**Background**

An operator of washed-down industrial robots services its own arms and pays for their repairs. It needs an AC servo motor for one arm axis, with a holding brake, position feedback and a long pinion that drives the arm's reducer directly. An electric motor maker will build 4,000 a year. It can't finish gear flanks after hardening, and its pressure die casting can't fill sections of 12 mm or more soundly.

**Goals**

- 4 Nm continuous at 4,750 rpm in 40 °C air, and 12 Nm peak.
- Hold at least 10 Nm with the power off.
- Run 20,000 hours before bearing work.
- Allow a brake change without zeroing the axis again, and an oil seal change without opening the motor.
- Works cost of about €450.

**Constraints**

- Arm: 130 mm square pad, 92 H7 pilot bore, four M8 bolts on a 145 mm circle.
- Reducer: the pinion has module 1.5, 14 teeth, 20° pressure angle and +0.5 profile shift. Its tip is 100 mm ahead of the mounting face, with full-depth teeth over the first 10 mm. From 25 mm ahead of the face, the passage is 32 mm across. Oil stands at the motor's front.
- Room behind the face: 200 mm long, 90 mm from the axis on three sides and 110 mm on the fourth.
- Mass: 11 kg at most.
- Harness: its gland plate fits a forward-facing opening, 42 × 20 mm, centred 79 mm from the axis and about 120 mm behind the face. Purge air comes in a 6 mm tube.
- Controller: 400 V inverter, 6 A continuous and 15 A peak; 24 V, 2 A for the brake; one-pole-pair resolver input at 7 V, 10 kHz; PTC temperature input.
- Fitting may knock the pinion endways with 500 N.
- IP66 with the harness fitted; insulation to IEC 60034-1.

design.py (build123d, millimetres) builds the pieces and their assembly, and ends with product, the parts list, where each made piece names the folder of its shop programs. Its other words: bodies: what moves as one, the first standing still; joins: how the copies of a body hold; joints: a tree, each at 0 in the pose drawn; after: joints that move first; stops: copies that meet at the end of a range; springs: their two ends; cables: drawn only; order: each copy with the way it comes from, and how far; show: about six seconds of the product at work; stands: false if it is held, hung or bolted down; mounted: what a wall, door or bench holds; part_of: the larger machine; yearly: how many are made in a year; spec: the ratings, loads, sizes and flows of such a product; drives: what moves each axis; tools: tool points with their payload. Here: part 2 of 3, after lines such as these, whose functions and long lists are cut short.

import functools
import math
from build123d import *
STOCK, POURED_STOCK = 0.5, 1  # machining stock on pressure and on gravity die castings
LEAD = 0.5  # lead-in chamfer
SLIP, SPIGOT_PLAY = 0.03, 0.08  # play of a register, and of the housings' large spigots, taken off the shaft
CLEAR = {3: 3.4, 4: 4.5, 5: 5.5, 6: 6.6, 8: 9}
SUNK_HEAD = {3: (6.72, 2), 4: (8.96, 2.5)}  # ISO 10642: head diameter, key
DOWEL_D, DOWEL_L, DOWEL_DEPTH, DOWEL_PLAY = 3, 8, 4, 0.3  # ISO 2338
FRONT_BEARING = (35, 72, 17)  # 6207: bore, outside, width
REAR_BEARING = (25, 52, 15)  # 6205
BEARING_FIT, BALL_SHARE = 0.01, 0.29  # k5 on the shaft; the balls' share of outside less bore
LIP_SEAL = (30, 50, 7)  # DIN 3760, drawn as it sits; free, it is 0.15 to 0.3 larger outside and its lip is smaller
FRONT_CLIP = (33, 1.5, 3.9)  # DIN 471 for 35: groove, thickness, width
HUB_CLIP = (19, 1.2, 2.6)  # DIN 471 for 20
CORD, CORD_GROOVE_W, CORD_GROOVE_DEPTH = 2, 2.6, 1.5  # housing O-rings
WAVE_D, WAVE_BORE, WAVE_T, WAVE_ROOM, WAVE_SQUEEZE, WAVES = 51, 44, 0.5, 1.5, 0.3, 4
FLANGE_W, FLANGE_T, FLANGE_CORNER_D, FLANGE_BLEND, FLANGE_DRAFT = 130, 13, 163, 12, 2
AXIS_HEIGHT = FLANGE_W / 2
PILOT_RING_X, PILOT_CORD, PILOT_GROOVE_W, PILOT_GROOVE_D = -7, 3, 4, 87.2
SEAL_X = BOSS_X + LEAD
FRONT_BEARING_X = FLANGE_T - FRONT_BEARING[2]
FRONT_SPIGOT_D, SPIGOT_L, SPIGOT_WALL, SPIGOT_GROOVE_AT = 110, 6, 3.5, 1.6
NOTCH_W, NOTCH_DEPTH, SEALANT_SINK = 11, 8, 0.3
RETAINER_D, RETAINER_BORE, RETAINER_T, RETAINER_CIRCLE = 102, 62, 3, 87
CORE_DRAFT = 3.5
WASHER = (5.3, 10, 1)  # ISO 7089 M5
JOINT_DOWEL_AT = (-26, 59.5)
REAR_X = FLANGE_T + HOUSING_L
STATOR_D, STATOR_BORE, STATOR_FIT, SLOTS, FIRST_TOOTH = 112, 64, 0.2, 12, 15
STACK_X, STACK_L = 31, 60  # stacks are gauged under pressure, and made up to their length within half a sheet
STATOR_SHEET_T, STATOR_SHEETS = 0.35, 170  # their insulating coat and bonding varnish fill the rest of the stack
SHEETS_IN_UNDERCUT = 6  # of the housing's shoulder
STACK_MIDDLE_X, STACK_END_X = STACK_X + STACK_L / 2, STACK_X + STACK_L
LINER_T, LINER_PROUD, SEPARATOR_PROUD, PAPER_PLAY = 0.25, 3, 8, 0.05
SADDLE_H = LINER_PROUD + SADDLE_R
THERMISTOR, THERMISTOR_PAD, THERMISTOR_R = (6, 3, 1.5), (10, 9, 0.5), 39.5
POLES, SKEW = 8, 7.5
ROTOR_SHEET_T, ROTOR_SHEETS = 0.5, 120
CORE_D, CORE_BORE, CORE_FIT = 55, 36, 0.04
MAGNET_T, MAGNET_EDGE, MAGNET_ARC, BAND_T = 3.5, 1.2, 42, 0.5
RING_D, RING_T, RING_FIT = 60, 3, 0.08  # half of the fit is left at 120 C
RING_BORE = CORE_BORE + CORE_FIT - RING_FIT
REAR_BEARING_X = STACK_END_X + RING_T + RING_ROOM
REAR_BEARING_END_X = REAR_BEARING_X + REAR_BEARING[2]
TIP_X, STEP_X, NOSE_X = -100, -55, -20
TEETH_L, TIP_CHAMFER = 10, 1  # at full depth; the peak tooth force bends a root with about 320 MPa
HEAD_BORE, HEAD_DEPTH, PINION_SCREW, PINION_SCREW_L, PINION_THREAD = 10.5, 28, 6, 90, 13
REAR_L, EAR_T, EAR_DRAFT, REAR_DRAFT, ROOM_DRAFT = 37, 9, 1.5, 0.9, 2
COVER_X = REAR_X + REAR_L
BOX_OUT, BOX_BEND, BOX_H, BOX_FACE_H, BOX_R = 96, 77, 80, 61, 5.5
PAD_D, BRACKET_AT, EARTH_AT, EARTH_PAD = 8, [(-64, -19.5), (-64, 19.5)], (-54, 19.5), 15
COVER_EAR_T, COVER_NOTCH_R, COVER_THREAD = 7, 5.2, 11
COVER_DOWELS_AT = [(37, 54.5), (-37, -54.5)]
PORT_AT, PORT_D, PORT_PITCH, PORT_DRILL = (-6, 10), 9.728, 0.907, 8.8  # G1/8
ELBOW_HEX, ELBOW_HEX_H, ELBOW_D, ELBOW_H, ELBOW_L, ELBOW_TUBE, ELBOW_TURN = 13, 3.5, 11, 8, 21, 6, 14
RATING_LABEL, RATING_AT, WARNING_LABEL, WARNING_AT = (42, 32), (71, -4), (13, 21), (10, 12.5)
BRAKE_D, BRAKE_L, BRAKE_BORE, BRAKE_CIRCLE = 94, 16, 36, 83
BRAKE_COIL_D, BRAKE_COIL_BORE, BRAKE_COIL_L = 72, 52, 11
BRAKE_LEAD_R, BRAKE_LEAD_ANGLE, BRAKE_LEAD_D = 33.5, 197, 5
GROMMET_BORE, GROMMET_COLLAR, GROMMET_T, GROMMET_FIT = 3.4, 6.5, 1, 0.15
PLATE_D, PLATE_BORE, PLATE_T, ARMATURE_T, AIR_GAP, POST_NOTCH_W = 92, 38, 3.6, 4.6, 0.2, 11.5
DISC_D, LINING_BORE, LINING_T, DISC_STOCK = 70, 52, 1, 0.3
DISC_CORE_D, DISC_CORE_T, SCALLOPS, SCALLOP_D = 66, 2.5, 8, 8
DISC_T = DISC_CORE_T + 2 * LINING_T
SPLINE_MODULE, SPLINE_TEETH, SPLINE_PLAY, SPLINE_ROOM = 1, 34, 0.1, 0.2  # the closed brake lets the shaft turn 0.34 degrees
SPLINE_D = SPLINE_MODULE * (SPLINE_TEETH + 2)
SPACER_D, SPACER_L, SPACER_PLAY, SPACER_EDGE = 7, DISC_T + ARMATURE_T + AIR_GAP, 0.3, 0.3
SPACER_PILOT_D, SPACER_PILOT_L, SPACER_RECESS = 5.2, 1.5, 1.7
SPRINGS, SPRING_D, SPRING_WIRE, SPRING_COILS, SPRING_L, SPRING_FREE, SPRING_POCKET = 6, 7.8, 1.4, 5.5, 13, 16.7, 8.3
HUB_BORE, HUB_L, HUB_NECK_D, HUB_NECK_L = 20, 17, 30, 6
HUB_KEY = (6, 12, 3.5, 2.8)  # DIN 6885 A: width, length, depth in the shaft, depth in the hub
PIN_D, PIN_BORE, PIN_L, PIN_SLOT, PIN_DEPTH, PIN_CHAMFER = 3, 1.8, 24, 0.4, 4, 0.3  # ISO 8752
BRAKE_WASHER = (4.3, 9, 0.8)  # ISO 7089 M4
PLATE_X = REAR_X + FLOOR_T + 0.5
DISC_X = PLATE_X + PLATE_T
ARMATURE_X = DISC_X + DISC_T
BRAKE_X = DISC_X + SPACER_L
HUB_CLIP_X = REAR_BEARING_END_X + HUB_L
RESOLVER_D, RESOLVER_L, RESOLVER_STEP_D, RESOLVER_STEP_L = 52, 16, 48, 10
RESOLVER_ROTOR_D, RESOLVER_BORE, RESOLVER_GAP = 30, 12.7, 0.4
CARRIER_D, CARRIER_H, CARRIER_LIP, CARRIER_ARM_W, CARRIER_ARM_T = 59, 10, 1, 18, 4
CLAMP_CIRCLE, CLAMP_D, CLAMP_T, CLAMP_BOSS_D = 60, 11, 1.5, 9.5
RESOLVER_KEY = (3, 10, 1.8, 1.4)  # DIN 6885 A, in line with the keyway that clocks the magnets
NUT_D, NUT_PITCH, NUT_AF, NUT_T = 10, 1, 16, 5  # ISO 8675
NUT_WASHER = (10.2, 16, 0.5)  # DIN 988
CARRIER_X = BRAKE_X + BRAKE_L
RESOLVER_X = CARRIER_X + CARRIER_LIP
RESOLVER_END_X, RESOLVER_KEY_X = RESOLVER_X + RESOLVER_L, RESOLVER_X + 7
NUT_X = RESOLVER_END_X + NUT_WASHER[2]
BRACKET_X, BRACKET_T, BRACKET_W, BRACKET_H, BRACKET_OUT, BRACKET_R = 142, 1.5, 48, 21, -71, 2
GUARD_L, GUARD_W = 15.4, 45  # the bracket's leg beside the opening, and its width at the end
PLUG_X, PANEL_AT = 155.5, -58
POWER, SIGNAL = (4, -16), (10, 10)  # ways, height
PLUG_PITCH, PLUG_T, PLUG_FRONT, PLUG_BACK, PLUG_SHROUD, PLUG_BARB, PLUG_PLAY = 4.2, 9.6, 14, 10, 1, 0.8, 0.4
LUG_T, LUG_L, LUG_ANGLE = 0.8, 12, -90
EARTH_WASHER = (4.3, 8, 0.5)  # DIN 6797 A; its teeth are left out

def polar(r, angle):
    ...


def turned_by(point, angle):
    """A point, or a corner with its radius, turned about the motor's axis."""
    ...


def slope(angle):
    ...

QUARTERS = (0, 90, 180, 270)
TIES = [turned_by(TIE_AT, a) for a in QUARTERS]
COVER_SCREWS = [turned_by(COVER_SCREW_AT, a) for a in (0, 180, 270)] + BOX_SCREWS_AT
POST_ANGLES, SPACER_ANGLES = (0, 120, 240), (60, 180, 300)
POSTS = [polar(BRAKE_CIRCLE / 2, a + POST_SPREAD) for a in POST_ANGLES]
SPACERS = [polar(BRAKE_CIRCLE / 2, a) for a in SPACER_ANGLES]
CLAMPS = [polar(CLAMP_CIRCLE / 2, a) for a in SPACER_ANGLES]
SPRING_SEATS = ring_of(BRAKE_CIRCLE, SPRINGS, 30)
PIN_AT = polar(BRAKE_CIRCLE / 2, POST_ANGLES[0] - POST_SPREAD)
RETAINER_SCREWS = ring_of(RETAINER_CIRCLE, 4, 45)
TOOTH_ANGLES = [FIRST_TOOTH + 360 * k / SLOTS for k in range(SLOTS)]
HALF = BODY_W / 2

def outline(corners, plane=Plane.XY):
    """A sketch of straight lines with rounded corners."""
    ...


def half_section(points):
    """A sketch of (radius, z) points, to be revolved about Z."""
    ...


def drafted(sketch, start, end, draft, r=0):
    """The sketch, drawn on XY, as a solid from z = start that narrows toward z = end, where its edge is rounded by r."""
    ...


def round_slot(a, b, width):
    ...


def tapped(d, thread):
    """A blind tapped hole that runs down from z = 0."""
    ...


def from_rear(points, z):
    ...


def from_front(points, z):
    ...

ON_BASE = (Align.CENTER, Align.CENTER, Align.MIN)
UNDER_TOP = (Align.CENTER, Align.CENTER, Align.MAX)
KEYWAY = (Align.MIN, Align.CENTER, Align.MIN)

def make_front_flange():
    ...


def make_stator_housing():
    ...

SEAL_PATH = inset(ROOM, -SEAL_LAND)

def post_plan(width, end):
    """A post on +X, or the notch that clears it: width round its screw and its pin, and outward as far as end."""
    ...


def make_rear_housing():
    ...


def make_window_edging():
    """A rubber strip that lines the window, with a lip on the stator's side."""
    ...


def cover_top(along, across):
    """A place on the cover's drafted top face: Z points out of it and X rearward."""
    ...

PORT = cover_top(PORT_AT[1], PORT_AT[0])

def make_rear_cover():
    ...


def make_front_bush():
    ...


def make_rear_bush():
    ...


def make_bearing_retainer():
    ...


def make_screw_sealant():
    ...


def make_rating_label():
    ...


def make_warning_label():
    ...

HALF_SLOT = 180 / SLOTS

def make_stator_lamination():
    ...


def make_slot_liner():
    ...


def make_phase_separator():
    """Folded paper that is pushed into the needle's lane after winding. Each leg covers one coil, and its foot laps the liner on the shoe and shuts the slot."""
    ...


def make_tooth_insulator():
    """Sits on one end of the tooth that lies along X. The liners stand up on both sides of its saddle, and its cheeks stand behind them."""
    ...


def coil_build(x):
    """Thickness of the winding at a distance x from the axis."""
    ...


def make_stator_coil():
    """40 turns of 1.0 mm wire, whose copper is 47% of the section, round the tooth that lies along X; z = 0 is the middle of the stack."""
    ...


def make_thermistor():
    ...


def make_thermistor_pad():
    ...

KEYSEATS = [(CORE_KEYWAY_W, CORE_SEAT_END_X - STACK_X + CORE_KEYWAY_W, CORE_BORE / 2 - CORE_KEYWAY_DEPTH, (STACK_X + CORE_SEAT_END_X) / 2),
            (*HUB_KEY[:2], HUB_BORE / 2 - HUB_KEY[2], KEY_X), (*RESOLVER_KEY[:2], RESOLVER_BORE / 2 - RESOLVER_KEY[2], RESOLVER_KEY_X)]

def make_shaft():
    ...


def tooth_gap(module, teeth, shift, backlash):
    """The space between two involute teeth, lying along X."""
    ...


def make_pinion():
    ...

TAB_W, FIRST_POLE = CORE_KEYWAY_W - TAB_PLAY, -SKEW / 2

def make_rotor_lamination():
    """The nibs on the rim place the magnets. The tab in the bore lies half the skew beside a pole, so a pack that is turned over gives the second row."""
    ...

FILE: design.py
def make_magnet():
    r, half = CORE_D / 2, MAGNET_ARC / 2
    with BuildPart() as magnet:
        with BuildSketch():
            with BuildLine():
                ThreePointArc(polar(r, -half), (r, 0), polar(r, half))
                ThreePointArc(polar(r + MAGNET_EDGE, -half), (r + MAGNET_T, 0), polar(r + MAGNET_EDGE, half))
                for side in (-half, half):
                    Line(polar(r, side), polar(r + MAGNET_EDGE, side))
            make_face()
        extrude(amount=STACK_L / 2)
    return magnet.part


def sleeve(bore, d, length, lead=0.0):
    """A plain ring standing on z = 0, with its edges chamfered by lead."""
    with BuildPart() as ring:
        with BuildSketch():
            Circle(d / 2)
            Circle(bore / 2, mode=Mode.SUBTRACT)
        extrude(amount=length)
        if lead:
            chamfer(ring.edges().filter_by(GeomType.CIRCLE), lead)
    return ring.part


def make_magnet_band():
    return sleeve(CORE_D + 2 * MAGNET_T, CORE_D + 2 * (MAGNET_T + BAND_T), STACK_L)


def make_balance_ring():
    return sleeve(RING_BORE, RING_D, RING_T, LEAD)


# ---------------------------------------------------------------- brake

BRAKE_THREAD = 8.2


def make_brake_body():
    with BuildPart() as body:
        add(sleeve(BRAKE_BORE, BRAKE_D - SLIP, BRAKE_L, LEAD))
        add(sleeve(BRAKE_COIL_BORE, BRAKE_COIL_D, BRAKE_COIL_L), mode=Mode.SUBTRACT)
        with Locations(*SPRING_SEATS):
            Cylinder(SPRING_POCKET / 2, SPRING_L - AIR_GAP, align=ON_BASE, mode=Mode.SUBTRACT)
        with from_front(SPACERS, 0):
            add(tapped(3, BRAKE_THREAD), mode=Mode.SUBTRACT)
            Cylinder(SPACER_PILOT_D / 2, SPACER_RECESS, align=UNDER_TOP, mode=Mode.SUBTRACT)
        with from_rear(POSTS, BRAKE_L):
            Hole(CLEAR[4] / 2)
        with from_rear([PIN_AT], BRAKE_L):
            Hole(PIN_D / 2)
        with from_rear([polar(BRAKE_LEAD_R, BRAKE_LEAD_ANGLE)], BRAKE_L):
            Hole(BRAKE_LEAD_D / 2)
    return body.part


def make_brake_coil():
    return sleeve(BRAKE_COIL_BORE + 0.2, BRAKE_COIL_D - 0.2, BRAKE_COIL_L - LEAD)


def make_lead_grommet():
    """Lines the hole for the coil's leads; z = 0 is the face of its collar."""
    bore, r, collar, length = GROMMET_BORE / 2, (BRAKE_LEAD_D + GROMMET_FIT) / 2, GROMMET_COLLAR / 2, BRAKE_L - BRAKE_COIL_L
    with BuildPart() as grommet:
        revolve(half_section([(bore, -length), (r - 0.3, -length), (r, LEAD - length), (r, 0), (collar, 0), (collar, GROMMET_T, 0.4), (bore, GROMMET_T, 0.4)]), Axis.Z)
    return grommet.part


def brake_plate_plan(guides=()):
    """A ring with notches that open outward from the screw circle: for the posts, and at the angles guides for the spacers."""
    with BuildSketch() as plan:
        Circle(PLATE_D / 2)
        Circle(PLATE_BORE / 2, mode=Mode.SUBTRACT)
        with PolarLocations(0, 3, POST_ANGLES[0]):
            add(outline(post_plan(POST_NOTCH_W, PLATE_D)), mode=Mode.SUBTRACT)
        for angle in guides:
            add(round_slot(polar(BRAKE_CIRCLE / 2, angle), polar(PLATE_D, angle), SPACER_D + SPACER_PLAY), mode=Mode.SUBTRACT)
    return plan.sketch


def make_brake_armature():
    with BuildPart() as armature:
        extrude(brake_plate_plan(SPACER_ANGLES), amount=ARMATURE_T)
    return armature.part


def make_brake_plate():
    with BuildPart() as plate:
        extrude(brake_plate_plan(), amount=PLATE_T)
        with from_front(SPACERS, 0):
            CounterSinkHole(CLEAR[3] / 2, SUNK_HEAD[3][0] / 2, counter_sink_angle=90)
    return plate.part


SPLINE_BORE = SPLINE_MODULE * (SPLINE_TEETH - 2) + SPLINE_ROOM


def disc_core_plan(bore):
    """The scallops in the rim key the friction compound."""
    with BuildSketch() as plan:
        Circle(DISC_CORE_D / 2)
        with PolarLocations(DISC_CORE_D / 2, SCALLOPS):
            Circle(SCALLOP_D / 2, mode=Mode.SUBTRACT)
        fillet([v for v in plan.vertices() if math.hypot(v.X, v.Y) > DISC_CORE_D / 2 - 0.1 and v.Y], 1)
        Circle(bore / 2, mode=Mode.SUBTRACT)
    return plan.sketch


def spline_hole():
    with BuildSketch() as hole:
        Circle(SPLINE_D / 2 + SPLINE_ROOM)
        with PolarLocations(0, SPLINE_TEETH, 180 / SPLINE_TEETH):
            add(tooth_gap(SPLINE_MODULE, SPLINE_TEETH, 0, 0), mode=Mode.SUBTRACT)
        Circle(SPLINE_BORE / 2)
    return hole.sketch


def make_disc_core():
    """The steel plate in the friction disc, which carries the torque to the hub's spline."""
    with BuildPart() as core:
        extrude(disc_core_plan(SPLINE_BORE - 1), amount=DISC_CORE_T)
        extrude(spline_hole(), amount=DISC_CORE_T, dir=(0, 0, 1), mode=Mode.SUBTRACT)
    return core.part


def disc_pressing():
    """The friction disc as it leaves the mould, with stock on both linings and room for its core."""
    s, bore = DISC_STOCK, LINING_BORE / 2
    with BuildPart() as pressing:
        revolve(half_section([(bore, LINING_T), (bore + s, -s), (DISC_D / 2 - DISC_T * slope(2), -s), (DISC_D / 2, DISC_T + s),
                              (bore + s, DISC_T + s), (bore, DISC_T - LINING_T)]), Axis.Z)
        with BuildSketch(Plane.XY.offset(LINING_T)):
            add(disc_core_plan(SPLINE_BORE))
        extrude(amount=DISC_CORE_T, mode=Mode.SUBTRACT)
    return pressing.part


def make_friction_disc():
    with BuildPart() as disc:
        add(disc_pressing())
        Cylinder(DISC_D, DISC_T, align=ON_BASE, mode=Mode.INTERSECT)
    return disc.part


SPACER_PILOT_R = (SPACER_PILOT_D - SPIGOT_PLAY) / 2
SPACER_SECTION = [(SPACER_D / 2 - SPACER_EDGE, 0), (SPACER_D / 2, SPACER_EDGE), (SPACER_D / 2, SPACER_L), (SPACER_PILOT_R, SPACER_L),
                  (SPACER_PILOT_R, SPACER_L + SPACER_PILOT_L - SPACER_EDGE), (SPACER_PILOT_R - SPACER_EDGE, SPACER_L + SPACER_PILOT_L)]


def make_brake_spacer():
    """Its pilot stands in a recess of the brake body."""
    with BuildPart() as spacer:
        revolve(half_section([(CLEAR[3] / 2, 0), *SPACER_SECTION, (CLEAR[3] / 2, SPACER_L + SPACER_PILOT_L)]), Axis.Z)
    return spacer.part


def make_brake_spring():
    return sleeve(SPRING_D - 2 * SPRING_WIRE, SPRING_D, SPRING_L)


HUB_SECTION = [(HUB_NECK_D / 2, 0), (HUB_NECK_D / 2, HUB_NECK_L), (SPLINE_D / 2, HUB_NECK_L), (SPLINE_D / 2, HUB_L - (SPLINE_D - HUB_NECK_D) / 2),
               (HUB_NECK_D / 2, HUB_L)]


def make_brake_hub():
    """The cone on the end of its teeth leads the disc on from 1 mm off centre."""
    with BuildPart() as hub:
        revolve(half_section([(HUB_BORE / 2, LEAD), (HUB_BORE / 2 + LEAD, 0), *HUB_SECTION, (HUB_BORE / 2, HUB_L)]), Axis.Z)
        with BuildSketch():
            with PolarLocations(0, SPLINE_TEETH, 180 / SPLINE_TEETH):
                add(tooth_gap(SPLINE_MODULE, SPLINE_TEETH, 0, SPLINE_PLAY))
        extrude(amount=HUB_L, dir=(0, 0, 1), mode=Mode.SUBTRACT)
        Box(HUB_BORE / 2 + HUB_KEY[3], HUB_KEY[0], HUB_L, align=KEYWAY, mode=Mode.SUBTRACT)
    return hub.part


# ---------------------------------------------------------------- resolver and plugs

CARRIER_BORE = [(RESOLVER_STEP_D / 2, 0), (RESOLVER_STEP_D / 2, CARRIER_LIP), (RESOLVER_D / 2, CARRIER_LIP), (RESOLVER_D / 2, CARRIER_H - 0.3),
                (RESOLVER_D / 2 + 0.3, CARRIER_H)]


@functools.cache
def carrier_casting():
    s, top, lean = STOCK, CARRIER_H + STOCK, slope(CORE_DRAFT)
    with BuildPart() as casting:
        revolve(half_section([(0, -s), (CARRIER_D / 2 + CARRIER_H * slope(ROOM_DRAFT), -s), (CARRIER_D / 2, top), (0, top)]), Axis.Z)
        tip = BRAKE_D / 2 + s
        arm = [(CARRIER_D / 4, -CARRIER_ARM_W / 2, 0), (tip, -CARRIER_ARM_W / 2, 4), (tip, CARRIER_ARM_W / 2, 4), (CARRIER_D / 4, CARRIER_ARM_W / 2, 0)]
        with PolarLocations(0, 3, POST_ANGLES[0]):
            add(drafted(outline(arm), -s, CARRIER_ARM_T, 3))
        with Locations(*CLAMPS):
            with Locations((0, 0, -s)):
                Cone(CLAMP_BOSS_D / 2 + CARRIER_H * slope(ROOM_DRAFT), CLAMP_BOSS_D / 2, top + s, align=ON_BASE)
        revolve(half_section([(0, -s), (RESOLVER_STEP_D / 2 - s - 0.2, -s), (RESOLVER_STEP_D / 2 - s, CARRIER_LIP + s),
                              (RESOLVER_D / 2 - s - CARRIER_H * lean, CARRIER_LIP + s), (RESOLVER_D / 2 - s, top), (0, top)]), Axis.Z, mode=Mode.SUBTRACT)
    return casting.part


def make_resolver_carrier():
    r = (BRAKE_D - SLIP) / 2
    with BuildPart() as carrier:
        add(carrier_casting())
        revolve(half_section([*CARRIER_BORE, (r, CARRIER_H), (r, LEAD), (r - LEAD, 0)]), Axis.Z, mode=Mode.INTERSECT)
        with from_rear(POSTS, CARRIER_ARM_T):
            Hole(CLEAR[4] / 2)
        with from_rear([PIN_AT], CARRIER_ARM_T):
            Hole(PIN_D / 2)
        with from_rear(CLAMPS, CARRIER_H):
            Hole(3 / 2)
    return carrier.part


def make_resolver_stator():
    bore, r, step = RESOLVER_ROTOR_D / 2 + RESOLVER_GAP, (RESOLVER_D - SLIP) / 2, RESOLVER_STEP_D / 2
    with BuildPart() as stator:
        revolve(half_section([(bore, 0), (r - 0.3, 0), (r, 0.3), (r, RESOLVER_STEP_L), (step, RESOLVER_STEP_L), (step, RESOLVER_L - LEAD),
                              (step - LEAD, RESOLVER_L), (bore, RESOLVER_L)]), Axis.Z)
    return stator.part


def make_resolver_rotor():
    with BuildPart() as rotor:
        add(sleeve(RESOLVER_BORE, RESOLVER_ROTOR_D, RESOLVER_L, 0.3))
        Box(RESOLVER_BORE / 2 + RESOLVER_KEY[3], RESOLVER_KEY[0], RESOLVER_L, align=KEYWAY, mode=Mode.SUBTRACT)
    return rotor.part


CLAMP_HEEL = CARRIER_LIP + RESOLVER_STEP_L - CARRIER_H


def make_resolver_clamp():
    """A strap: its nose bears on the resolver's shoulder and its heel, toward +X, on the carrier."""
    with BuildPart() as clamp:
        add(sleeve(CLEAR[3], CLAMP_D, CLAMP_HEEL + CLAMP_T))
        with Locations((CLAMP_D / 4, 0)):
            Box(CLAMP_D, CLAMP_D, CLAMP_HEEL, align=(Align.MAX, Align.CENTER, Align.MIN), mode=Mode.SUBTRACT)
    return clamp.part


def plug_width(ways):
    return PLUG_T + (ways / 2 - 2) * PLUG_PITCH


def make_plug_bracket():
    """A Z: its foot is screwed to two pads, and the plugs snap into its upright. Its other leg stiffens the foot, and keeps the harness off the brake and the leads."""
    t = BRACKET_T
    side = [(GUARD_W / 2, -GUARD_L, BRACKET_R), (BRACKET_W / 2, -2 * t, 0), (BRACKET_W / 2, BRACKET_H, BRACKET_R)]
    with BuildPart() as bracket:
        extrude(outline([(BRACKET_OUT, -GUARD_L), (BRACKET_OUT + t, -GUARD_L), (BRACKET_OUT + t, 0, t), (PANEL_AT + t, 0, 2 * t), (PANEL_AT + t, BRACKET_H),
                         (PANEL_AT, BRACKET_H), (PANEL_AT, t, t), (BRACKET_OUT, t, 2 * t)], Plane.XZ), amount=BRACKET_W / 2, both=True)
        extrude(outline(side + [(-y, z, r) for y, z, r in side[::-1]], Plane.YZ), amount=BOX_OUT, both=True, mode=Mode.INTERSECT)
        with BuildSketch(Plane.YZ.offset(PANEL_AT)):
            for ways, height in (POWER, SIGNAL):
                with Locations((height, PLUG_X - BRACKET_X)):
                    Rectangle(plug_width(ways) + PLUG_PLAY, PLUG_T + PLUG_PLAY)
        extrude(amount=t, mode=Mode.SUBTRACT)
        with from_rear(BRACKET_AT, t):
            Hole(CLEAR[4] / 2)
    return bracket.part


def panel_plug(ways):
    """Two rows of pins in a shroud that is keyed by one cut corner; z = 0 is the shoulder that bears on the bracket."""
    width, half = plug_width(ways), plug_width(ways) / 2
    with BuildPart() as plug:
        Box(PLUG_T + 2 * PLUG_SHROUD, width + 2 * PLUG_SHROUD, PLUG_FRONT, align=UNDER_TOP)
        Box(PLUG_T, width, PLUG_BACK, align=ON_BASE)
        for s in (-1, 1):  # snap ears
            extrude(outline([(s * half, BRACKET_T), (s * (half + PLUG_BARB), BRACKET_T), (s * half, BRACKET_T + 4)], Plane.YZ), amount=2, both=True)
        side = PLUG_T / 2 + PLUG_SHROUD  # the catch for the harness plug's latch
        extrude(outline([(side, 1 - PLUG_FRONT), (side + 1.4, 4.5 - PLUG_FRONT), (side, 4.5 - PLUG_FRONT)], Plane.XZ), amount=1.7, both=True)
        with BuildSketch(Plane.XY.offset(-PLUG_FRONT)) as pocket:
            Rectangle(PLUG_T, width)
            chamfer(pocket.vertices()[0], 1.5)
            with GridLocations(PLUG_PITCH, PLUG_PITCH, 2, ways // 2):
                Rectangle(1.1, 1.1, mode=Mode.SUBTRACT)
        extrude(amount=PLUG_BACK, mode=Mode.SUBTRACT)
    return plug.part


def make_power_plug():
    return panel_plug(POWER[0])


def make_signal_plug():
    return panel_plug(SIGNAL[0])


def make_earth_lug():
    with BuildPart() as lug:
        with BuildSketch():
            Circle(4)
            Rectangle(LUG_L, 3.6, align=(Align.MIN, Align.CENTER))
            Circle(4.3 / 2, mode=Mode.SUBTRACT)
        extrude(amount=LUG_T)
        with BuildSketch(Plane.YZ.offset(LUG_L)):
            with Locations((0, 1.9)):
                Circle(1.7)
        extrude(amount=-5)
    return lug.part


def make_air_elbow():
    """Push-in elbow for 6 mm tube; z = 0 is the face of its hexagon, and the tube enters along X."""
    with BuildPart() as elbow:
        Cylinder(PORT_D / 2, 5, align=UNDER_TOP)
        with BuildSketch():
            RegularPolygon(ELBOW_HEX / 2, 6, major_radius=False)
        extrude(amount=ELBOW_HEX_H)
        Cylinder(ELBOW_D / 2 - 1.5, ELBOW_H, align=ON_BASE)
        r = ELBOW_D / 2
        barrel = [(-r - 1, 0), (-r - 1, r - 2, 1.5), (-2, r, 3), (6, r), (7, r + 0.9), (11, r + 0.9, 2), (ELBOW_L - 5, r - 1.3), (ELBOW_L - 2, r - 1.3), (ELBOW_L - 2, r - 0.5),
                  (ELBOW_L, r - 0.5, 0.6), (ELBOW_L, ELBOW_TUBE / 2), (6, ELBOW_TUBE / 2), (6, 0)]
        revolve(outline(barrel, Plane.XY.offset(ELBOW_H)), Axis((0, 0, ELBOW_H), (1, 0, 0)))
        with Locations((0, 0, ELBOW_H)):
            Cylinder(1.8, 6, rotation=(0, 90, 0), align=ON_BASE, mode=Mode.SUBTRACT)
        with Locations((0, 0, -5)):
            Cylinder(2.5, ELBOW_H + 7.5, align=ON_BASE, mode=Mode.SUBTRACT)
    return elbow.part


# ---------------------------------------------------------------- standard parts

CAP_HEAD = {3: (5.5, 2.5), 4: (7, 3), 5: (8.5, 4), 6: (10, 5)}  # ISO 4762: head diameter, key


def shank(d, length):
    return [(d / 2, 0.1 * d - length), (0.4 * d, -length), (0, -length)]


def make_cap_screw(d, length):
    head, key = CAP_HEAD[d]
    with BuildPart() as screw:
        revolve(half_section([(0, d), (head / 2 - 0.08 * d, d), (head / 2, 0.9 * d), (head / 2, 0), (d / 2, 0), *shank(d, length)]), Axis.Z)
        with BuildSketch(Plane.XY.offset(d)):
            RegularPolygon(key / 2, 6, major_radius=False)
        extrude(amount=-0.55 * d, mode=Mode.SUBTRACT)
    return screw.part


def make_sunk_screw(d, length):
    head, key = SUNK_HEAD[d]
    with BuildPart() as screw:
        revolve(half_section([(0, 0), (head / 2, 0), (d / 2, (d - head) / 2), *shank(d, length)]), Axis.Z)
        with BuildSketch():
            RegularPolygon(key / 2, 6, major_radius=False)
        extrude(amount=-0.38 * d, mode=Mode.SUBTRACT)
    return screw.part


def make_nut():
    with BuildPart() as nut:
        with BuildSketch():
            RegularPolygon(NUT_AF / 2, 6, major_radius=False)
            Circle(NUT_D / 2, mode=Mode.SUBTRACT)
        extrude(amount=NUT_T)
        revolve(half_section([(0, 0), (NUT_AF / 2, 0), (NUT_AF / 2 + 1.5, 1), (NUT_AF / 2 + 1.5, NUT_T - 1), (NUT_AF / 2, NUT_T), (0, NUT_T)]), Axis.Z, mode=Mode.INTERSECT)
    return nut.part


def make_dowel():
    with BuildPart() as dowel:
        Cylinder(DOWEL_D / 2, DOWEL_L, align=ON_BASE)
        chamfer(dowel.edges().filter_by(GeomType.CIRCLE), 0.3)
    return dowel.part


def make_spring_pin():
    with BuildPart() as pin:
        Cylinder(PIN_D / 2, PIN_L, align=ON_BASE)
        chamfer(pin.edges().filter_by(GeomType.CIRCLE), PIN_CHAMFER)
        Hole(PIN_BORE / 2)
        Box(PIN_D, PIN_SLOT, PIN_L, align=KEYWAY, mode=Mode.SUBTRACT)
    return pin.part


def make_key(width, length):
    with BuildPart() as key:
        with BuildSketch():
            SlotOverall(length, width)
        extrude(amount=width)
    return key.part


def make_inner_ring(bore, d, width):
    # the nine balls are drawn as one piece with the ring
    with BuildPart() as ring:
        add(sleeve(bore, bore + 0.32 * (d - bore), width, 0.3))
        with Locations((0, 0, width / 2)), PolarLocations((bore + d) / 4, 9, 10):
            Sphere(BALL_SHARE * (d - bore) / 2)
    return ring.part


def make_outer_ring(bore, d, width):
    """With its raceway and both seals."""
    seals, land = bore + 0.32 * (d - bore) + 0.6, d - 0.3 * (d - bore)
    with BuildPart() as ring:
        add(sleeve(land, d, width, 0.3))
        with Locations((0, 0, width / 2)):
            Torus((bore + d) / 4, BALL_SHARE * (d - bore) / 2 + 0.02, mode=Mode.SUBTRACT)
        with Locations((0, 0, 0.5), (0, 0, width - 1.7)):
            add(sleeve(seals, land + 1, 1.2))
    return ring.part


def make_washer():
    return sleeve(*WASHER)


def make_brake_washer():
    return sleeve(*BRAKE_WASHER)


def make_nut_washer():
    return sleeve(*NUT_WASHER)


def make_earth_washer():
    return sleeve(*EARTH_WASHER)


def make_circlip(groove, thickness, width):
    with BuildPart() as clip:
        with BuildSketch():
            with Locations((-width / 4, 0)):
                Circle(groove / 2 + 0.75 * width)
            lugs = [polar(groove / 2 + 0.7 * width, s * 12) for s in (-1, 1)]
            with Locations(*lugs):
                Circle(0.75 * width)
                Circle(0.3 * width, mode=Mode.SUBTRACT)
            Circle(groove / 2, mode=Mode.SUBTRACT)
            Rectangle(groove, 0.5 * width, align=(Align.MIN, Align.CENTER), mode=Mode.SUBTRACT)
        extrude(amount=thickness)
    return clip.part


def make_wave_spring():
    # 3 high when free, and 135 N in its room; it is drawn only a little higher than the room
    rise, steps = WAVE_ROOM + WAVE_SQUEEZE - WAVE_T, 12
    with BuildPart(mode=Mode.PRIVATE) as wave:
        for k in range(steps + 1):
            with BuildSketch(Plane.XZ.rotated((0, 0, 360 / WAVES * k / steps))):
                with Locations((WAVE_BORE / 2, rise * math.sin(math.pi * k / steps) ** 2)):
                    Rectangle((WAVE_D - WAVE_BORE) / 2, WAVE_T, align=Align.MIN)
        loft()
    with BuildPart() as spring:
        with PolarLocations(0, WAVES):
            add(wave.part)
    return spring.part


def make_o_ring(bore, cord):
    with BuildPart() as ring:
        Torus((bore + cord) / 2, cord / 2)
    return ring.part


def make_cover_o_ring():
    """A round O-ring, drawn as it lies in its groove."""
    path = outline(SEAL_PATH).faces()[0].outer_wire()
    with BuildPart() as ring:
        with BuildSketch(Plane(path @ 0, z_dir=path % 0)):
            Circle(CORD / 2)
        sweep(path=path)
    return ring.part


def make_lip_seal():
    """Its open side, with the lip and garter spring, faces the gearbox oil at z = 0."""
    bore, r, width = LIP_SEAL[0] / 2, LIP_SEAL[1] / 2, LIP_SEAL[2]
    with BuildPart() as seal:
        revolve(half_section([(r, 0), (r, width - 0.6), (r - 0.6, width), (bore + 0.6, width), (bore + 1.4, width - 2), (bore - 0.3, 1.8), (bore + 0.8, 0.6),
                              (bore + 3, 0.6), (bore + 3, width - 2), (r - 2, width - 2), (r - 2, 0)]), Axis.Z)
    return seal.part


# ---------------------------------------------------------------- assembly

MOTOR = Location(Plane((0, 0, AXIS_HEIGHT), x_dir=(0, 1, 0), z_dir=(1, 0, 0)))
FORWARD = Rot(180, 0, 0)
SENSED_TEETH = TOOTH_ANGLES[2:5]
PACK = ROTOR_SHEETS // 2


def at(x, point=(0, 0), angle=0):
    """The place at station x, beside the axis by point, turned by angle."""
    return MOTOR * Pos(*point, x) * Rot(0, 0, angle)


def spot(x, point=(0, 0)):
    return [x, point[0], AXIS_HEIGHT + point[1]]


def end_turn_x(r):
    return STACK_END_X + SADDLE_H + coil_build(r)


def on_end_turn(angle):
    return at(end_turn_x(THERMISTOR_R), polar(THERMISTOR_R, angle), angle) * Rot(0, -HALF_SLOT, 0)


def in_keyseat(width, length, floor, x):
    return at(x, (floor, 0)) * Rot(0, 90, 0)


def in_bracket(plug):
    return at(PLUG_X, (PANEL_AT, plug[1])) * Rot(0, 90, 180)


if __name__ == "__main__":
    stator_lamination, rotor_lamination, magnet = make_stator_lamination(), make_rotor_lamination(), make_magnet()
    insulator, coil, liner, thermistor = make_tooth_insulator(), make_stator_coil(), make_slot_liner(), make_thermistor()
    separator, pad, brake_washer = make_phase_separator(), make_thermistor_pad(), make_brake_washer()
    balance_ring, spring, spacer, clamp = make_balance_ring(), make_brake_spring(), make_brake_spacer(), make_resolver_clamp()
    dowel, washer, sealant = make_dowel(), make_washer(), make_screw_sealant()
    plate_screw, retainer_screw = make_sunk_screw(3, 20), make_sunk_screw(4, 10)
    m5x20, m5x16, m4x30, m4x10, m3x8 = (make_cap_screw(*size) for size in ((5, 20), (5, 16), (4, 30), (4, 10), (3, 8)))
    ring_at = SPIGOT_GROOVE_AT + CORD_GROOVE_W / 2
    assembly = Compound(children=[
        at(0) * make_front_flange(),  # Front flange-1
        at(FLANGE_T) * make_stator_housing(),  # Stator housing-1
        at(REAR_X) * make_rear_housing(),  # Rear housing-1
        at(COVER_X) * make_rear_cover(),  # Rear cover-1
        *[at(NOTCH_DEPTH, p) * FORWARD * m5x20 for p in TIES],  # Flange screw
        *[at(0, angle=a) * sealant for a in QUARTERS],  # Screw sealant
        *[at(REAR_X + EAR_T, p) * washer for p in TIES],  # Housing washer
        *[at(REAR_X + EAR_T + WASHER[2], p) * m5x20 for p in TIES],  # Housing screw

        *[at(COVER_X + COVER_EAR_T, p) * m5x16 for p in COVER_SCREWS],  # Cover screw
        *[at(x - DOWEL_L / 2, p) * dowel for x, p in ((FLANGE_T, JOINT_DOWEL_AT), (REAR_X, JOINT_DOWEL_AT), *((COVER_X, p) for p in COVER_DOWELS_AT))],  # Dowel
        at(PILOT_RING_X) * make_o_ring(87, PILOT_CORD),  # Pilot O-ring-1
        at(FLANGE_T + ring_at) * make_o_ring(FRONT_SPIGOT_D - 2 * CORD_GROOVE_DEPTH, CORD),  # Front O-ring-1
        at(REAR_X - ring_at) * make_o_ring(STATOR_D - 2 * CORD_GROOVE_DEPTH, CORD),  # Rear O-ring-1
        at(COVER_X - CORD_GROOVE_DEPTH / 2) * make_cover_o_ring(),  # Cover O-ring-1
        at(SEAL_X) * make_lip_seal(),  # Lip seal-1
        at(COVER_X) * PORT.location * Rot(0, 0, -90 - ELBOW_TURN) * make_air_elbow(),  # Air elbow-1
        Pos(*RATING_AT, AXIS_HEIGHT + HALF) * make_rating_label(),  # Rating label-1
        at(COVER_X) * cover_top(*WARNING_AT).location * make_warning_label(),  # Warning label-1

        *[at(STACK_X + k * STACK_L / STATOR_SHEETS) * stator_lamination for k in range(STATOR_SHEETS)],  # Stator lamination
        *[at(STACK_X - LINER_PROUD, angle=a + HALF_SLOT) * liner for a in TOOTH_ANGLES],  # Slot liner
        *[at(x, angle=a) * way * insulator for x, way in ((STACK_X, FORWARD), (STACK_END_X, Rot())) for a in TOOTH_ANGLES],  # Tooth insulator
        *[at(STACK_MIDDLE_X, angle=a) * coil for a in TOOTH_ANGLES],  # Stator coil
        *[at(STACK_X - SEPARATOR_PROUD, angle=a + HALF_SLOT) * separator for a in TOOTH_ANGLES],  # Phase separator
        *[on_end_turn(a) * pad for a in SENSED_TEETH],  # Thermistor pad
        *[on_end_turn(a) * Pos(0, 0, THERMISTOR_PAD[2]) * thermistor for a in SENSED_TEETH],  # Thermistor

        at(NOSE_X) * make_shaft(),  # Shaft-1
        at(TIP_X) * make_pinion(),  # Pinion-1
        at(TIP_X + HEAD_DEPTH) * FORWARD * make_cap_screw(PINION_SCREW, PINION_SCREW_L),  # Pinion screw-1
        *[at(STACK_X + (row * PACK + row + k) * ROTOR_SHEET_T) * way * rotor_lamination for row, way in enumerate((Rot(), FORWARD)) for k in range(PACK)],  # Rotor lamination
        *[at(STACK_X + row * STACK_L / 2, angle=FIRST_POLE + row * SKEW + 360 * k / POLES) * magnet for row in (0, 1) for k in range(POLES)],  # Magnet
        at(STACK_X) * make_magnet_band(),  # Magnet band-1
        *[at(x) * balance_ring for x in (STACK_X - RING_T, STACK_END_X)],  # Balance ring
        at(FRONT_BEARING_X) * make_front_bush(),  # Front bearing bush-1
        at(FRONT_BEARING_X) * make_inner_ring(*FRONT_BEARING),  # Front bearing inner ring-1
        at(FRONT_BEARING_X) * make_outer_ring(*FRONT_BEARING),  # Front bearing outer ring-1
        at(FRONT_BEARING_X - FRONT_CLIP[1]) * make_circlip(*FRONT_CLIP),  # Front circlip-1
        at(FLANGE_T) * make_bearing_retainer(),  # Bearing retainer-1
        *[at(FLANGE_T + RETAINER_T, p) * retainer_screw for p in RETAINER_SCREWS],  # Retainer screw
        at(REAR_BEARING_X) * make_rear_bush(),  # Rear bearing bush-1
        at(REAR_BEARING_X) * make_inner_ring(*REAR_BEARING),  # Rear bearing inner ring-1
        at(REAR_BEARING_X) * make_outer_ring(*REAR_BEARING),  # Rear bearing outer ring-1
        at(REAR_BEARING_END_X - WAVE_SQUEEZE) * make_wave_spring(),  # Wave spring-1
        at(REAR_X) * make_window_edging(),  # Window edging-1

        in_keyseat(*KEYSEATS[1]) * make_key(*HUB_KEY[:2]),  # Hub key-1
        at(REAR_BEARING_END_X) * make_brake_hub(),  # Brake hub-1
        at(HUB_CLIP_X) * make_circlip(*HUB_CLIP),  # Hub circlip-1
        at(PLATE_X) * make_brake_plate(),  # Brake plate-1
        at(DISC_X) * make_friction_disc(),  # Friction disc-1
        at(DISC_X + LINING_T) * make_disc_core(),  # Disc core-1
        at(ARMATURE_X) * make_brake_armature(),  # Brake armature-1
        at(BRAKE_X) * make_brake_body(),  # Brake body-1
        at(BRAKE_X + LEAD) * make_brake_coil(),  # Brake coil-1
        at(CARRIER_X, polar(BRAKE_LEAD_R, BRAKE_LEAD_ANGLE)) * make_lead_grommet(),  # Lead grommet-1
        *[at(BRAKE_X - AIR_GAP, p) * spring for p in SPRING_SEATS],  # Brake spring
        *[at(DISC_X, p) * spacer for p in SPACERS],  # Brake spacer
        *[at(PLATE_X, p) * FORWARD * plate_screw for p in SPACERS],  # Plate screw
        at(BRAKE_X - PIN_DEPTH, PIN_AT) * make_spring_pin(),  # Brake pin-1
        *[at(CARRIER_X + CARRIER_ARM_T, p) * brake_washer for p in POSTS],  # Brake washer
        *[at(CARRIER_X + CARRIER_ARM_T + BRAKE_WASHER[2], p) * m4x30 for p in POSTS],  # Brake screw

        at(CARRIER_X) * make_resolver_carrier(),  # Resolver carrier-1
        at(RESOLVER_X) * make_resolver_stator(),  # Resolver stator-1
        at(RESOLVER_X) * make_resolver_rotor(),  # Resolver rotor-1
        in_keyseat(*KEYSEATS[2]) * make_key(*RESOLVER_KEY[:2]),  # Resolver key-1
        at(RESOLVER_END_X) * make_nut_washer(),  # Nut washer-1
        at(NUT_X) * make_nut(),  # Shaft nut-1
        *[at(CARRIER_X + CARRIER_H, p, a) * clamp for p, a in zip(CLAMPS, SPACER_ANGLES)],  # Resolver clamp
        *[at(CARRIER_X + CARRIER_H + CLAMP_HEEL + CLAMP_T, p) * m3x8 for p in CLAMPS],  # Clamp screw

        at(BRACKET_X) * make_plug_bracket(),  # Plug bracket-1
        *[at(BRACKET_X + BRACKET_T, p) * m4x10 for p in BRACKET_AT],  # Bracket screw
        in_bracket(POWER) * make_power_plug(),  # Power plug-1
        in_bracket(SIGNAL) * make_signal_plug(),  # Signal plug-1
        at(REAR_X + EARTH_PAD, EARTH_AT, LUG_ANGLE) * make_earth_lug(),  # Earth lug-1
        at(REAR_X + EARTH_PAD + LUG_T, EARTH_AT) * make_earth_washer(),  # Earth washer-1
        at(REAR_X + EARTH_PAD + LUG_T + EARTH_WASHER[2], EARTH_AT) * make_cap_screw(4, 8),  # Earth screw-1
    ])


# ---------------------------------------------------------------- the product

RATED_NM, PEAK_NM, RATED_RPM = 4, 12, 4750
GREY = "#c9cbc5 paint"
AHEAD, BEHIND, UP, OUTWARD = [-1, 0, 0], [1, 0, 0], [0, 0, 1], [0, -1, 0]


def copies(name, count):
    return [f"{name}-{k + 1}" for k in range(count)]


def heading(along, angle=0, outward=0, onward=0):
    """A direction at an angle round the axis, from its axial, radial and tangential parts."""
    return [along, *turned_by((outward, onward), angle)]


def put(names, way=None, travel=0, **more):
    return {"put": [names] if isinstance(names, str) else names, **({"from": way, "travel": travel} if way else {}), **more}


def made(folder, material, finish, **more):
    return {"folder": folder, "material": material, "finish": finish, **more}


def bought(name, material, finish, **more):
    return {"bought": name, "material": material, "finish": finish, **more}


def wire(d, colour, points):
    return {"d": d, "finish": f"{colour} plastic", "through": [["frame", spot(x, p), way] for x, p, way in points]}


def coil_end(tooth, r, side=0):
    """Where a wire leaves the rear end turn of a coil."""
    return end_turn_x(r) - 0.3, turned_by((r, side), TOOTH_ANGLES[tooth % SLOTS])


START, FINISH, TAIL_R = -2, 2, 46.5  # the two ends of a coil, beside its middle


def jumper(a, b, end, x, r):
    """A sleeved wire from the finish of coil a round to one end of coil b, at station x."""
    between = [FIRST_TOOTH + 360 * (k + 0.5) / SLOTS for k in range(a, b)]
    return wire(1.4, "#b5651d", [(*coil_end(a, TAIL_R, FINISH), BEHIND), *[(x, polar(r, angle), heading(0, angle, 0, 1)) for angle in between],
                                 (*coil_end(b, TAIL_R, end), AHEAD)])


def pin(plug, column, row):
    """Where a wire enters a plug's back. Columns count upward; row 1 is nearer to the cover than row -1."""
    ways, height = plug
    return PLUG_X + row * PLUG_PITCH / 2, (PANEL_AT + PLUG_BACK, height + (column - (ways / 2 - 1) / 2) * PLUG_PITCH), OUTWARD


def round_to(riser, plug, column, row):
    """From a wire that runs rearward beside the brake at riser, in two bends into a plug's back."""
    x, (back, height), _ = end = pin(plug, column, row)
    way = math.copysign(1, height - riser[1])
    turn = height - way * (riser[0] - back)
    return [(x - abs(turn - riser[1]), riser, BEHIND), (x, (riser[0], turn), [0, 0, way]), end]


def through_window(angle):
    return [(x, polar(LEAD_R, angle), BEHIND) for x in (REAR_X - 1.5, PLATE_X + 1)]


def bead_end(k, side):
    return end_turn_x(THERMISTOR_R) + THERMISTOR_PAD[2] + THERMISTOR[2] / 2, turned_by((THERMISTOR_R - 0.3, side * THERMISTOR[1] / 2), SENSED_TEETH[k])


LEAD_R = 49.2
FIRST_COILS = (5, 6, 7)  # U, V, W: every third coil belongs to one phase
# angle in the window, angle beside the brake, riser, column, row
PHASE_WAYS = [(180, 198, (-41.5, -31), 0, -1), (196, 208, (-38.5, -31), 1, -1), (214, 218, (-38.5, -34.5), 1, 1)]
EARTH_RISER, THERMISTOR_RISERS = (-41.5, -34.5), [(-43, 28), (-43, 30.5)]
BRAKE_LEADS = [polar(BRAKE_LEAD_R + s * 0.75, BRAKE_LEAD_ANGLE) for s in (1, -1)]
LUG_END = [a + b for a, b in zip(EARTH_AT, polar(LUG_L, LUG_ANGLE))]

# Supply, all from the robot's controller and through its harness; the controller holds the fuses and the current limit:
#   inverter, 560 V DC link, 4.1 A rated and 12.2 A peak, 282 V back at rated speed -> power plug -> phases U, V, W (0.75 mm2), four coils each, in star
#   protective earth -> power plug -> earth lug on its own screw in the rear housing (0.75 mm2)
#   brake output, 24 V DC, 1.5 A -> signal plug, lowest column -> brake coil (0.35 mm2); the controller holds its surge suppressor
#   resolver board, 7 V rms, 10 kHz, 50 mA -> signal plug, middle columns -> excitation pair; the sine and cosine pairs return
#   thermistor input, 2.5 V, 1 mA -> signal plug, top column -> three sleeved PTC beads in series, each on a pad of aramid paper
#   The stop button is on the controller: it cuts the inverter and the brake output, and the springs close the brake.
# The stator's leads are sleeved, laced to the end turns and varnished with them. Each of the resolver's pairs is drawn as one cable
CABLES = [
    *[wire(2, colour, [(*coil_end(tooth, TAIL_R, side), BEHIND), *through_window(angle),
                       (BRAKE_X + 2, polar(LEAD_R + 1, then), heading(1, then, 0, (then - angle) / 10)), *round_to(riser, POWER, column, row)])
      for colour, tooth, side, (angle, then, riser, column, row) in zip(("red", "white", "black"), FIRST_COILS, (4, -1, -4), PHASE_WAYS)],
    *[jumper(first + 3 * k, first + 3 * k + 3, START, STACK_END_X + 14 + 1.5 * phase, 37.5 + 1.5 * phase) for phase, first in enumerate(FIRST_COILS) for k in range(3)],
    *[jumper(first + 9, first + 10, FINISH, STACK_END_X + 14, TAIL_R) for first in FIRST_COILS[:2]],  # star point
    *[wire(0.8, "blue", [(*bead_end(k, 1), heading(0, SENSED_TEETH[k], 0, 1)), (*bead_end(k + 1, -1), heading(0, SENSED_TEETH[k + 1], 0, 1))]) for k in (0, 1)],
    *[wire(1, "blue", [*start, *through_window(angle), *round_to(riser, SIGNAL, 4, row)])
      for start, angle, riser, row in zip(([(*bead_end(2, 1), heading(0.5, SENSED_TEETH[2], 0, 1)), (REAR_X - 8, polar(46, 152), heading(0.3, 152, 0.3, 1))],
                                           [(*bead_end(0, -1), heading(1, SENSED_TEETH[0], 0, -1)), *[(REAR_X - 4, polar(48.5, a), heading(0, a, 0, 1)) for a in (90, 120, 150)]]),
                                          (169, 166), THERMISTOR_RISERS, (-1, 1))],
    *[wire(1.4, "yellow", [(BRAKE_X + BRAKE_COIL_L, p, BEHIND), (CARRIER_X + GROMMET_T, p, BEHIND), (pin(SIGNAL, 0, row)[0], (-39.5, -3), [0.2, -1, 1]), pin(SIGNAL, 0, row)])
      for row, p in zip((-1, 1), BRAKE_LEADS)],
    wire(2, "green", [(REAR_X + EARTH_PAD + 1.9, LUG_END, heading(0, LUG_ANGLE, 1)), (BRAKE_X + 2, polar(53, 190), heading(0.1, 190, 0, 1)),
                      (BRAKE_X + 7, polar(53.2, 210), heading(0.6, 210, 0, 1)), *round_to(EARTH_RISER, POWER, 0, 1)]),
    *[wire(2.2, "grey", [(RESOLVER_END_X - 3, polar(RESOLVER_STEP_D / 2, a), heading(0, a + 15, 1)), (RESOLVER_END_X - 4, (-35, pin(SIGNAL, column, 0)[1][1] + 3), [-0.3, -1, -0.3]),
                         pin(SIGNAL, column, 0)]) for column, a in ((1, 157), (2, 148), (3, 139))],
]

STATOR_STACK, ROTOR_STACK = copies("Stator lamination", STATOR_SHEETS), copies("Rotor lamination", ROTOR_SHEETS)
PACKS = {"front pack": ROTOR_STACK[:PACK], "rear pack": ROTOR_STACK[PACK:]}
LINERS, SEPARATORS, PADS = copies("Slot liner", SLOTS), copies("Phase separator", SLOTS), copies("Thermistor pad", 3)
MAGNETS, COILS, INSULATORS = copies("Magnet", 2 * POLES), copies("Stator coil", SLOTS), copies("Tooth insulator", 2 * SLOTS)
RESOLVER = "frameless brushless resolver, size 21, one pole pair, 7 V 10 kHz, with keyway"
FRONT_BEARING_NAME, REAR_BEARING_NAME = "ball bearing 6207-2RS C3 35 x 72 x 17", "ball bearing 6205-2RS C3 25 x 52 x 15"

product = {
    "name": "Robot axis AC servo motor with long pinion",
    "yearly": 4000,
    "pieces": {
        # A piece has one finish here; machined fits and joint faces are masked and stay bare
        "Front flange": made("front_flange", "aluminium A356", GREY),
        "Stator housing": made("stator_housing", "aluminium 6063-T6", GREY),
        "Rear housing": made("rear_housing", "aluminium A356", GREY),
        "Rear cover": made("rear_cover", "aluminium A380", GREY),
        "Front bearing bush": made("front_bush", "steel C45", "steel"),
        "Rear bearing bush": made("rear_bush", "steel C45", "steel"),
        "Bearing retainer": made("bearing_retainer", "structural steel S355", "zinc steel"),
        "Rating label": made("rating_label", "PET", "white plastic"),
        "Warning label": made("warning_label", "PET", "#f2d018 plastic"),
        "Stator lamination": made("stator_lamination", "electrical steel M270-35A", "steel"),
        "Tooth insulator": made("tooth_insulator", "PBT-GF30 V0", "black plastic"),
        "Shaft": made("shaft", "alloy steel 42CrMo4", "steel"),
        "Pinion": made("pinion", "case-hardening steel 16MnCr5", "steel"),
        "Rotor lamination": made("rotor_lamination", "electrical steel M400-50A", "steel"),
        "Balance ring": made("balance_ring", "aluminium 6061-T6", "aluminium"),
        "Brake body": made("brake_body", "mild steel S235", "blackened steel"),
        "Brake armature": made("brake_armature", "mild steel S235", "blackened steel"),
        "Brake plate": made("brake_plate", "mild steel S235", "blackened steel"),
        "Friction disc": made("friction_disc", "bakelite", "#4a3b2c plastic"),  # phenolic friction compound
        "Disc core": made("disc_core", "steel C45", "blackened steel"),
        "Brake spacer": made("brake_spacer", "free-cutting steel 11SMnPb30", "blackened steel"),
        "Brake spring": made("brake_spring", "spring steel", "blackened steel"),
        "Brake hub": made("brake_hub", "steel C45", "blackened steel"),
        "Resolver carrier": made("resolver_carrier", "aluminium A380", "aluminium"),
        "Plug bracket": made("plug_bracket", "mild steel S235", "blackened steel"),
        "Stator coil": bought("enamelled copper winding wire 1.0 mm class F, 40 turns", "copper", "copper", grams=48),
        "Slot liner": bought("aramid slot insulation paper 0.25 mm", "card", "#e6dcb4 plastic", grams=0.8, flexible=True),
        "Phase separator": bought("aramid slot insulation paper 0.25 mm, folded", "card", "#e6dcb4 plastic", grams=0.7, flexible=True),
        "Thermistor pad": bought("aramid insulation paper 0.5 mm", "card", "#e6dcb4 plastic", grams=0.05),
        "Thermistor": bought("PTC thermistor 150 C, DIN 44082, in a double shrink sleeve (reinforced insulation)", "ceramic", "blue plastic", grams=0.2),
        "Magnet": bought("NdFeB arc magnet N38UH 21 x 30 x 3.5", "steel", "nickel", grams=13),
        "Magnet band": bought("aramid banding tape in epoxy resin", "fabric", "#c9a227 plastic", grams=8),
        "Brake coil": bought("enamelled copper winding wire 0.375 mm, 520 turns, potted as a brake coil 24 V 36 W", "copper", "copper", grams=106),
        "Lead grommet": bought("push-in grommet for a 5 mm hole", "rubber EPDM", "black rubber"),
        "Window edging": bought("edge grommet strip, cut to length", "rubber EPDM", "black rubber"),
        "Resolver stator": bought(RESOLVER, "steel", "steel", grams=130),
        "Resolver rotor": bought(RESOLVER, "steel", "steel", grams=60),
        "Resolver clamp": bought("synchro clamp for M3", "stainless steel 304", "steel"),
        "Front bearing inner ring": bought(FRONT_BEARING_NAME, "bearing steel 100Cr6", "steel", grams=145),
        "Front bearing outer ring": bought(FRONT_BEARING_NAME, "bearing steel 100Cr6", "steel", grams=145),
        "Rear bearing inner ring": bought(REAR_BEARING_NAME, "bearing steel 100Cr6", "steel", grams=65),
        "Rear bearing outer ring": bought(REAR_BEARING_NAME, "bearing steel 100Cr6", "steel", grams=65),
        "Wave spring": bought("bearing preload wave spring 51 x 44 x 0.5, free height 3", "spring steel", "blackened steel", flexible=True),
        "Front circlip": bought("circlip DIN 471 35 x 1.5", "spring steel", "blackened steel", flexible=True),
        "Hub circlip": bought("circlip DIN 471 20 x 1.2", "spring steel", "blackened steel", flexible=True),
        "Hub key": bought("parallel key DIN 6885 A 6 x 6 x 12", "steel C45", "steel"),
        "Resolver key": bought("parallel key DIN 6885 A 3 x 3 x 10", "steel C45", "steel"),
        "Brake pin": bought(f"slotted spring pin ISO 8752 {PIN_D} x {PIN_L}", "spring steel", "blackened steel"),
        "Nut washer": bought("shim washer DIN 988 10 x 16 x 0.5", "steel DC01", "steel"),
        "Lip seal": bought("rotary shaft seal DIN 3760 AS 30 x 50 x 7 FKM", "rubber FKM", "#7a5444 rubber", grams=14),
        "Pilot O-ring": {"bought": "ORING 87x3", "material": "rubber NBR", "finish": "black rubber"},
        "Front O-ring": {"bought": "ORING 107x2", "material": "rubber NBR", "finish": "black rubber"},
        "Rear O-ring": {"bought": "ORING 109x2", "material": "rubber NBR", "finish": "black rubber"},
        "Cover O-ring": bought("O-ring 148 x 2 NBR", "rubber NBR", "black rubber"),
        "Screw sealant": bought("polyurethane sealant", "rubber", "#c4c5bf rubber"),  # a paste that cures to a rubber
        "Air elbow": bought("push-in elbow G1/8 for 6 mm tube, with its sealing ring", "brass CW617N", "nickel", grams=18,
                            threads=[{"male": True, "d": PORT_D, "pitch": PORT_PITCH, "from": [0, 0, 0], "to": [0, 0, -5]}]),
        "Power plug": bought("keyed snap-in panel connector, 2 x 2 ways, 4.2 mm pitch, 600 V 13 A", "PA6", "black plastic", grams=3),
        "Signal plug": bought("keyed snap-in panel connector, 2 x 5 ways, 4.2 mm pitch, gold contacts", "PA6", "black plastic", grams=6),
        "Earth lug": bought("ring terminal M4 for 0.5 to 1.5 mm2", "copper", "tin"),
        "Earth washer": bought("toothed lock washer DIN 6797 A 4.3", "spring steel", "zinc steel"),
        # The nut and all screws but the earth screw go in with threadlocker; it is not listed under joins
        "Flange screw": {"bought": "ISO4762 M5x20"},
        "Housing screw": {"bought": "ISO4762 M5x20", "finish": GREY},  # bought plain; its head is painted after fitting
        "Housing washer": {"bought": "ISO7089 M5"},
        "Cover screw": {"bought": "ISO4762 M5x16", "finish": "zinc steel"},
        "Pinion screw": {"bought": f"ISO4762 M{PINION_SCREW}x{PINION_SCREW_L}"},
        "Retainer screw": {"bought": "ISO10642 M4x10"},
        "Plate screw": {"bought": "ISO10642 M3x20"},
        "Brake screw": {"bought": "ISO4762 M4x30"},
        "Brake washer": {"bought": "ISO7089 M4"},
        "Clamp screw": {"bought": "ISO4762 M3x8"},
        "Bracket screw": {"bought": "ISO4762 M4x10"},
        "Earth screw": {"bought": "ISO4762 M4x8"},
        "Shaft nut": {"bought": "ISO4035 M10x1"},
        "Dowel": {"bought": "ISO2338 3x8"},
    },
    "bodies": {
        "frame": ["Front flange-1"],
        # The friction disc turns with the rotor, and floats along its hub once the brake is open
        "rotor": ["Shaft-1", "Pinion-1", "Pinion screw-1", *ROTOR_STACK, *MAGNETS, "Magnet band-1", *copies("Balance ring", 2), "Front bearing inner ring-1",
                  "Rear bearing inner ring-1", "Front circlip-1", "Hub key-1", "Brake hub-1", "Hub circlip-1", "Friction disc-1", "Disc core-1",
                  "Resolver key-1", "Resolver rotor-1", "Nut washer-1", "Shaft nut-1"],
        "armature": ["Brake armature-1"],
    },
    "joins": [
        *[[a, b, "glue"] for stack in (STATOR_STACK, *PACKS.values()) for a, b in zip(stack, stack[1:])],  # by a film of bonding varnish, left out of the sheets' coat
        *[[sheet, "Stator housing-1", "press"] for sheet in STATOR_STACK[SHEETS_IN_UNDERCUT:]],
        *[[pack[k], "Shaft-1", "press"] for pack in PACKS.values() for k in (0, -1)],
        # Insulators, liners and coils are held by the winding and bonded by its varnish; each has one join here
        *[[end, STATOR_STACK[0 if k < SLOTS else -1], "glue"] for k, end in enumerate(INSULATORS)],
        *[[winding, end, "tie"] for winding, end in zip(2 * COILS, INSULATORS)],
        *[[paper, STATOR_STACK[STATOR_SHEETS // 2], "glue"] for paper in LINERS],
        *[[fold, paper, "glue"] for fold, paper in zip(SEPARATORS, LINERS)],
        *[[paper, COILS[TOOTH_ANGLES.index(a)], "glue"] for paper, a in zip(PADS, SENSED_TEETH)],
        *[[bead, paper, "glue"] for bead, paper in zip(copies("Thermistor", 3), PADS)],
        *[[pole, "Magnet band-1", "glue"] for pole in MAGNETS],
        *[[pole, ROTOR_STACK[ROTOR_SHEETS // 4 * (1 if k < POLES else 3)], "glue"] for k, pole in enumerate(MAGNETS)],
        *[[ring, ROTOR_STACK[k], "glue"] for ring, k in zip(copies("Balance ring", 2), (0, -1))],
        *[[name, "Shaft-1", "press"] for name in ("Pinion-1", "Balance ring-1", "Balance ring-2", "Front bearing inner ring-1", "Rear bearing inner ring-1", "Hub key-1", "Resolver key-1")],
        ["Front bearing bush-1", "Front flange-1", "press"],
        ["Rear bearing bush-1", "Rear housing-1", "press"],
        ["Friction disc-1", "Disc core-1", "overmould"],
        ["Brake pin-1", "Brake body-1", "press"],
        ["Lip seal-1", "Front flange-1", "press"],
        *[[dowel, seat, "press"] for dowel, seat in zip(copies("Dowel", 4), 2 * ["Stator housing-1"] + 2 * ["Rear housing-1"])],
        ["Brake coil-1", "Brake body-1", "glue"],
        ["Lead grommet-1", "Brake body-1", "press"],
        ["Window edging-1", "Rear housing-1", "glue"],
        *[[name, "Plug bracket-1", "snap"] for name in ("Power plug-1", "Signal plug-1")],
        *[[filling, "Front flange-1", "glue"] for filling in copies("Screw sealant", 4)],
        *[[filling, head, "glue"] for filling, head in zip(copies("Screw sealant", 4), copies("Flange screw", 4))],
        ["Rating label-1", "Stator housing-1", "glue"],
        ["Warning label-1", "Rear cover-1", "glue"],
    ],
    "joints": [
        {"name": "brake", "type": "slide", "on": "frame", "moves": "armature", "at": spot(ARMATURE_X), "axis": BEHIND, "range": [0, AIR_GAP]},
        {"name": "rotor", "type": "hinge", "on": "frame", "moves": "rotor", "at": spot(0), "axis": BEHIND, "after": {"brake": AIR_GAP}},
    ],
    "stops": [{"joint": "brake", "at": 0, "between": ["Brake armature-1", "Friction disc-1"]},
              {"joint": "brake", "at": AIR_GAP, "between": ["Brake armature-1", "Brake body-1"]}],
    "springs": [{"copy": name, "from": ["armature", spot(BRAKE_X - AIR_GAP, p)], "to": ["frame", spot(BRAKE_X - AIR_GAP + SPRING_L, p)]}
                for name, p in zip(copies("Brake spring", SPRINGS), SPRING_SEATS)],
    "drives": [{"joint": "rotor", "by": ["Stator coil-1", "Magnet-1"], "rated": RATED_NM, "peak": PEAK_NM, "speed": 6 * RATED_RPM, "brake": True}],
    "tools": [{"on": "Pinion-1", "at": spot(TIP_X + TEETH_L / 2), "payload_kg": 0}],  # it drives a reducer and carries no payload
    "cables": CABLES,
    "order": [
        # Packs and stack are piled on pins through their holes, and baked under pressure into solid blocks.
        *[{"group": name, "steps": [put(pack[0]), *[put(sheet, BEHIND, 10) for sheet in pack[1:]]]} for name, pack in PACKS.items()],
        {"group": "rotor", "steps": [
            put("Shaft-1"),
            put("Pinion-1", AHEAD, 30),  # first, so that no bearing takes the press's force
            put("Pinion screw-1", AHEAD, 125),
            put("Balance ring-1", BEHIND, 150),
            put("@front pack", BEHIND, 145),
            put("@rear pack", BEHIND, 115),
            put("Balance ring-2", BEHIND, 80),
            *[put(pole, heading(0, FIRST_POLE + SKEW * (k >= POLES) + 360 * k / POLES, 1), 15) for k, pole in enumerate(MAGNETS)],
            put("Magnet band-1", in_place="wound"),
            put("Bearing retainer-1", AHEAD, 125),
            put(["Front bearing inner ring-1", "Front bearing outer ring-1"], AHEAD, 120),
            put("Front circlip-1", AHEAD, 105),
            put(["Rear bearing inner ring-1", "Rear bearing outer ring-1"], BEHIND, 75),
            put(["Hub key-1", "Resolver key-1"], heading(0, 0, 1), 20),
        ]},
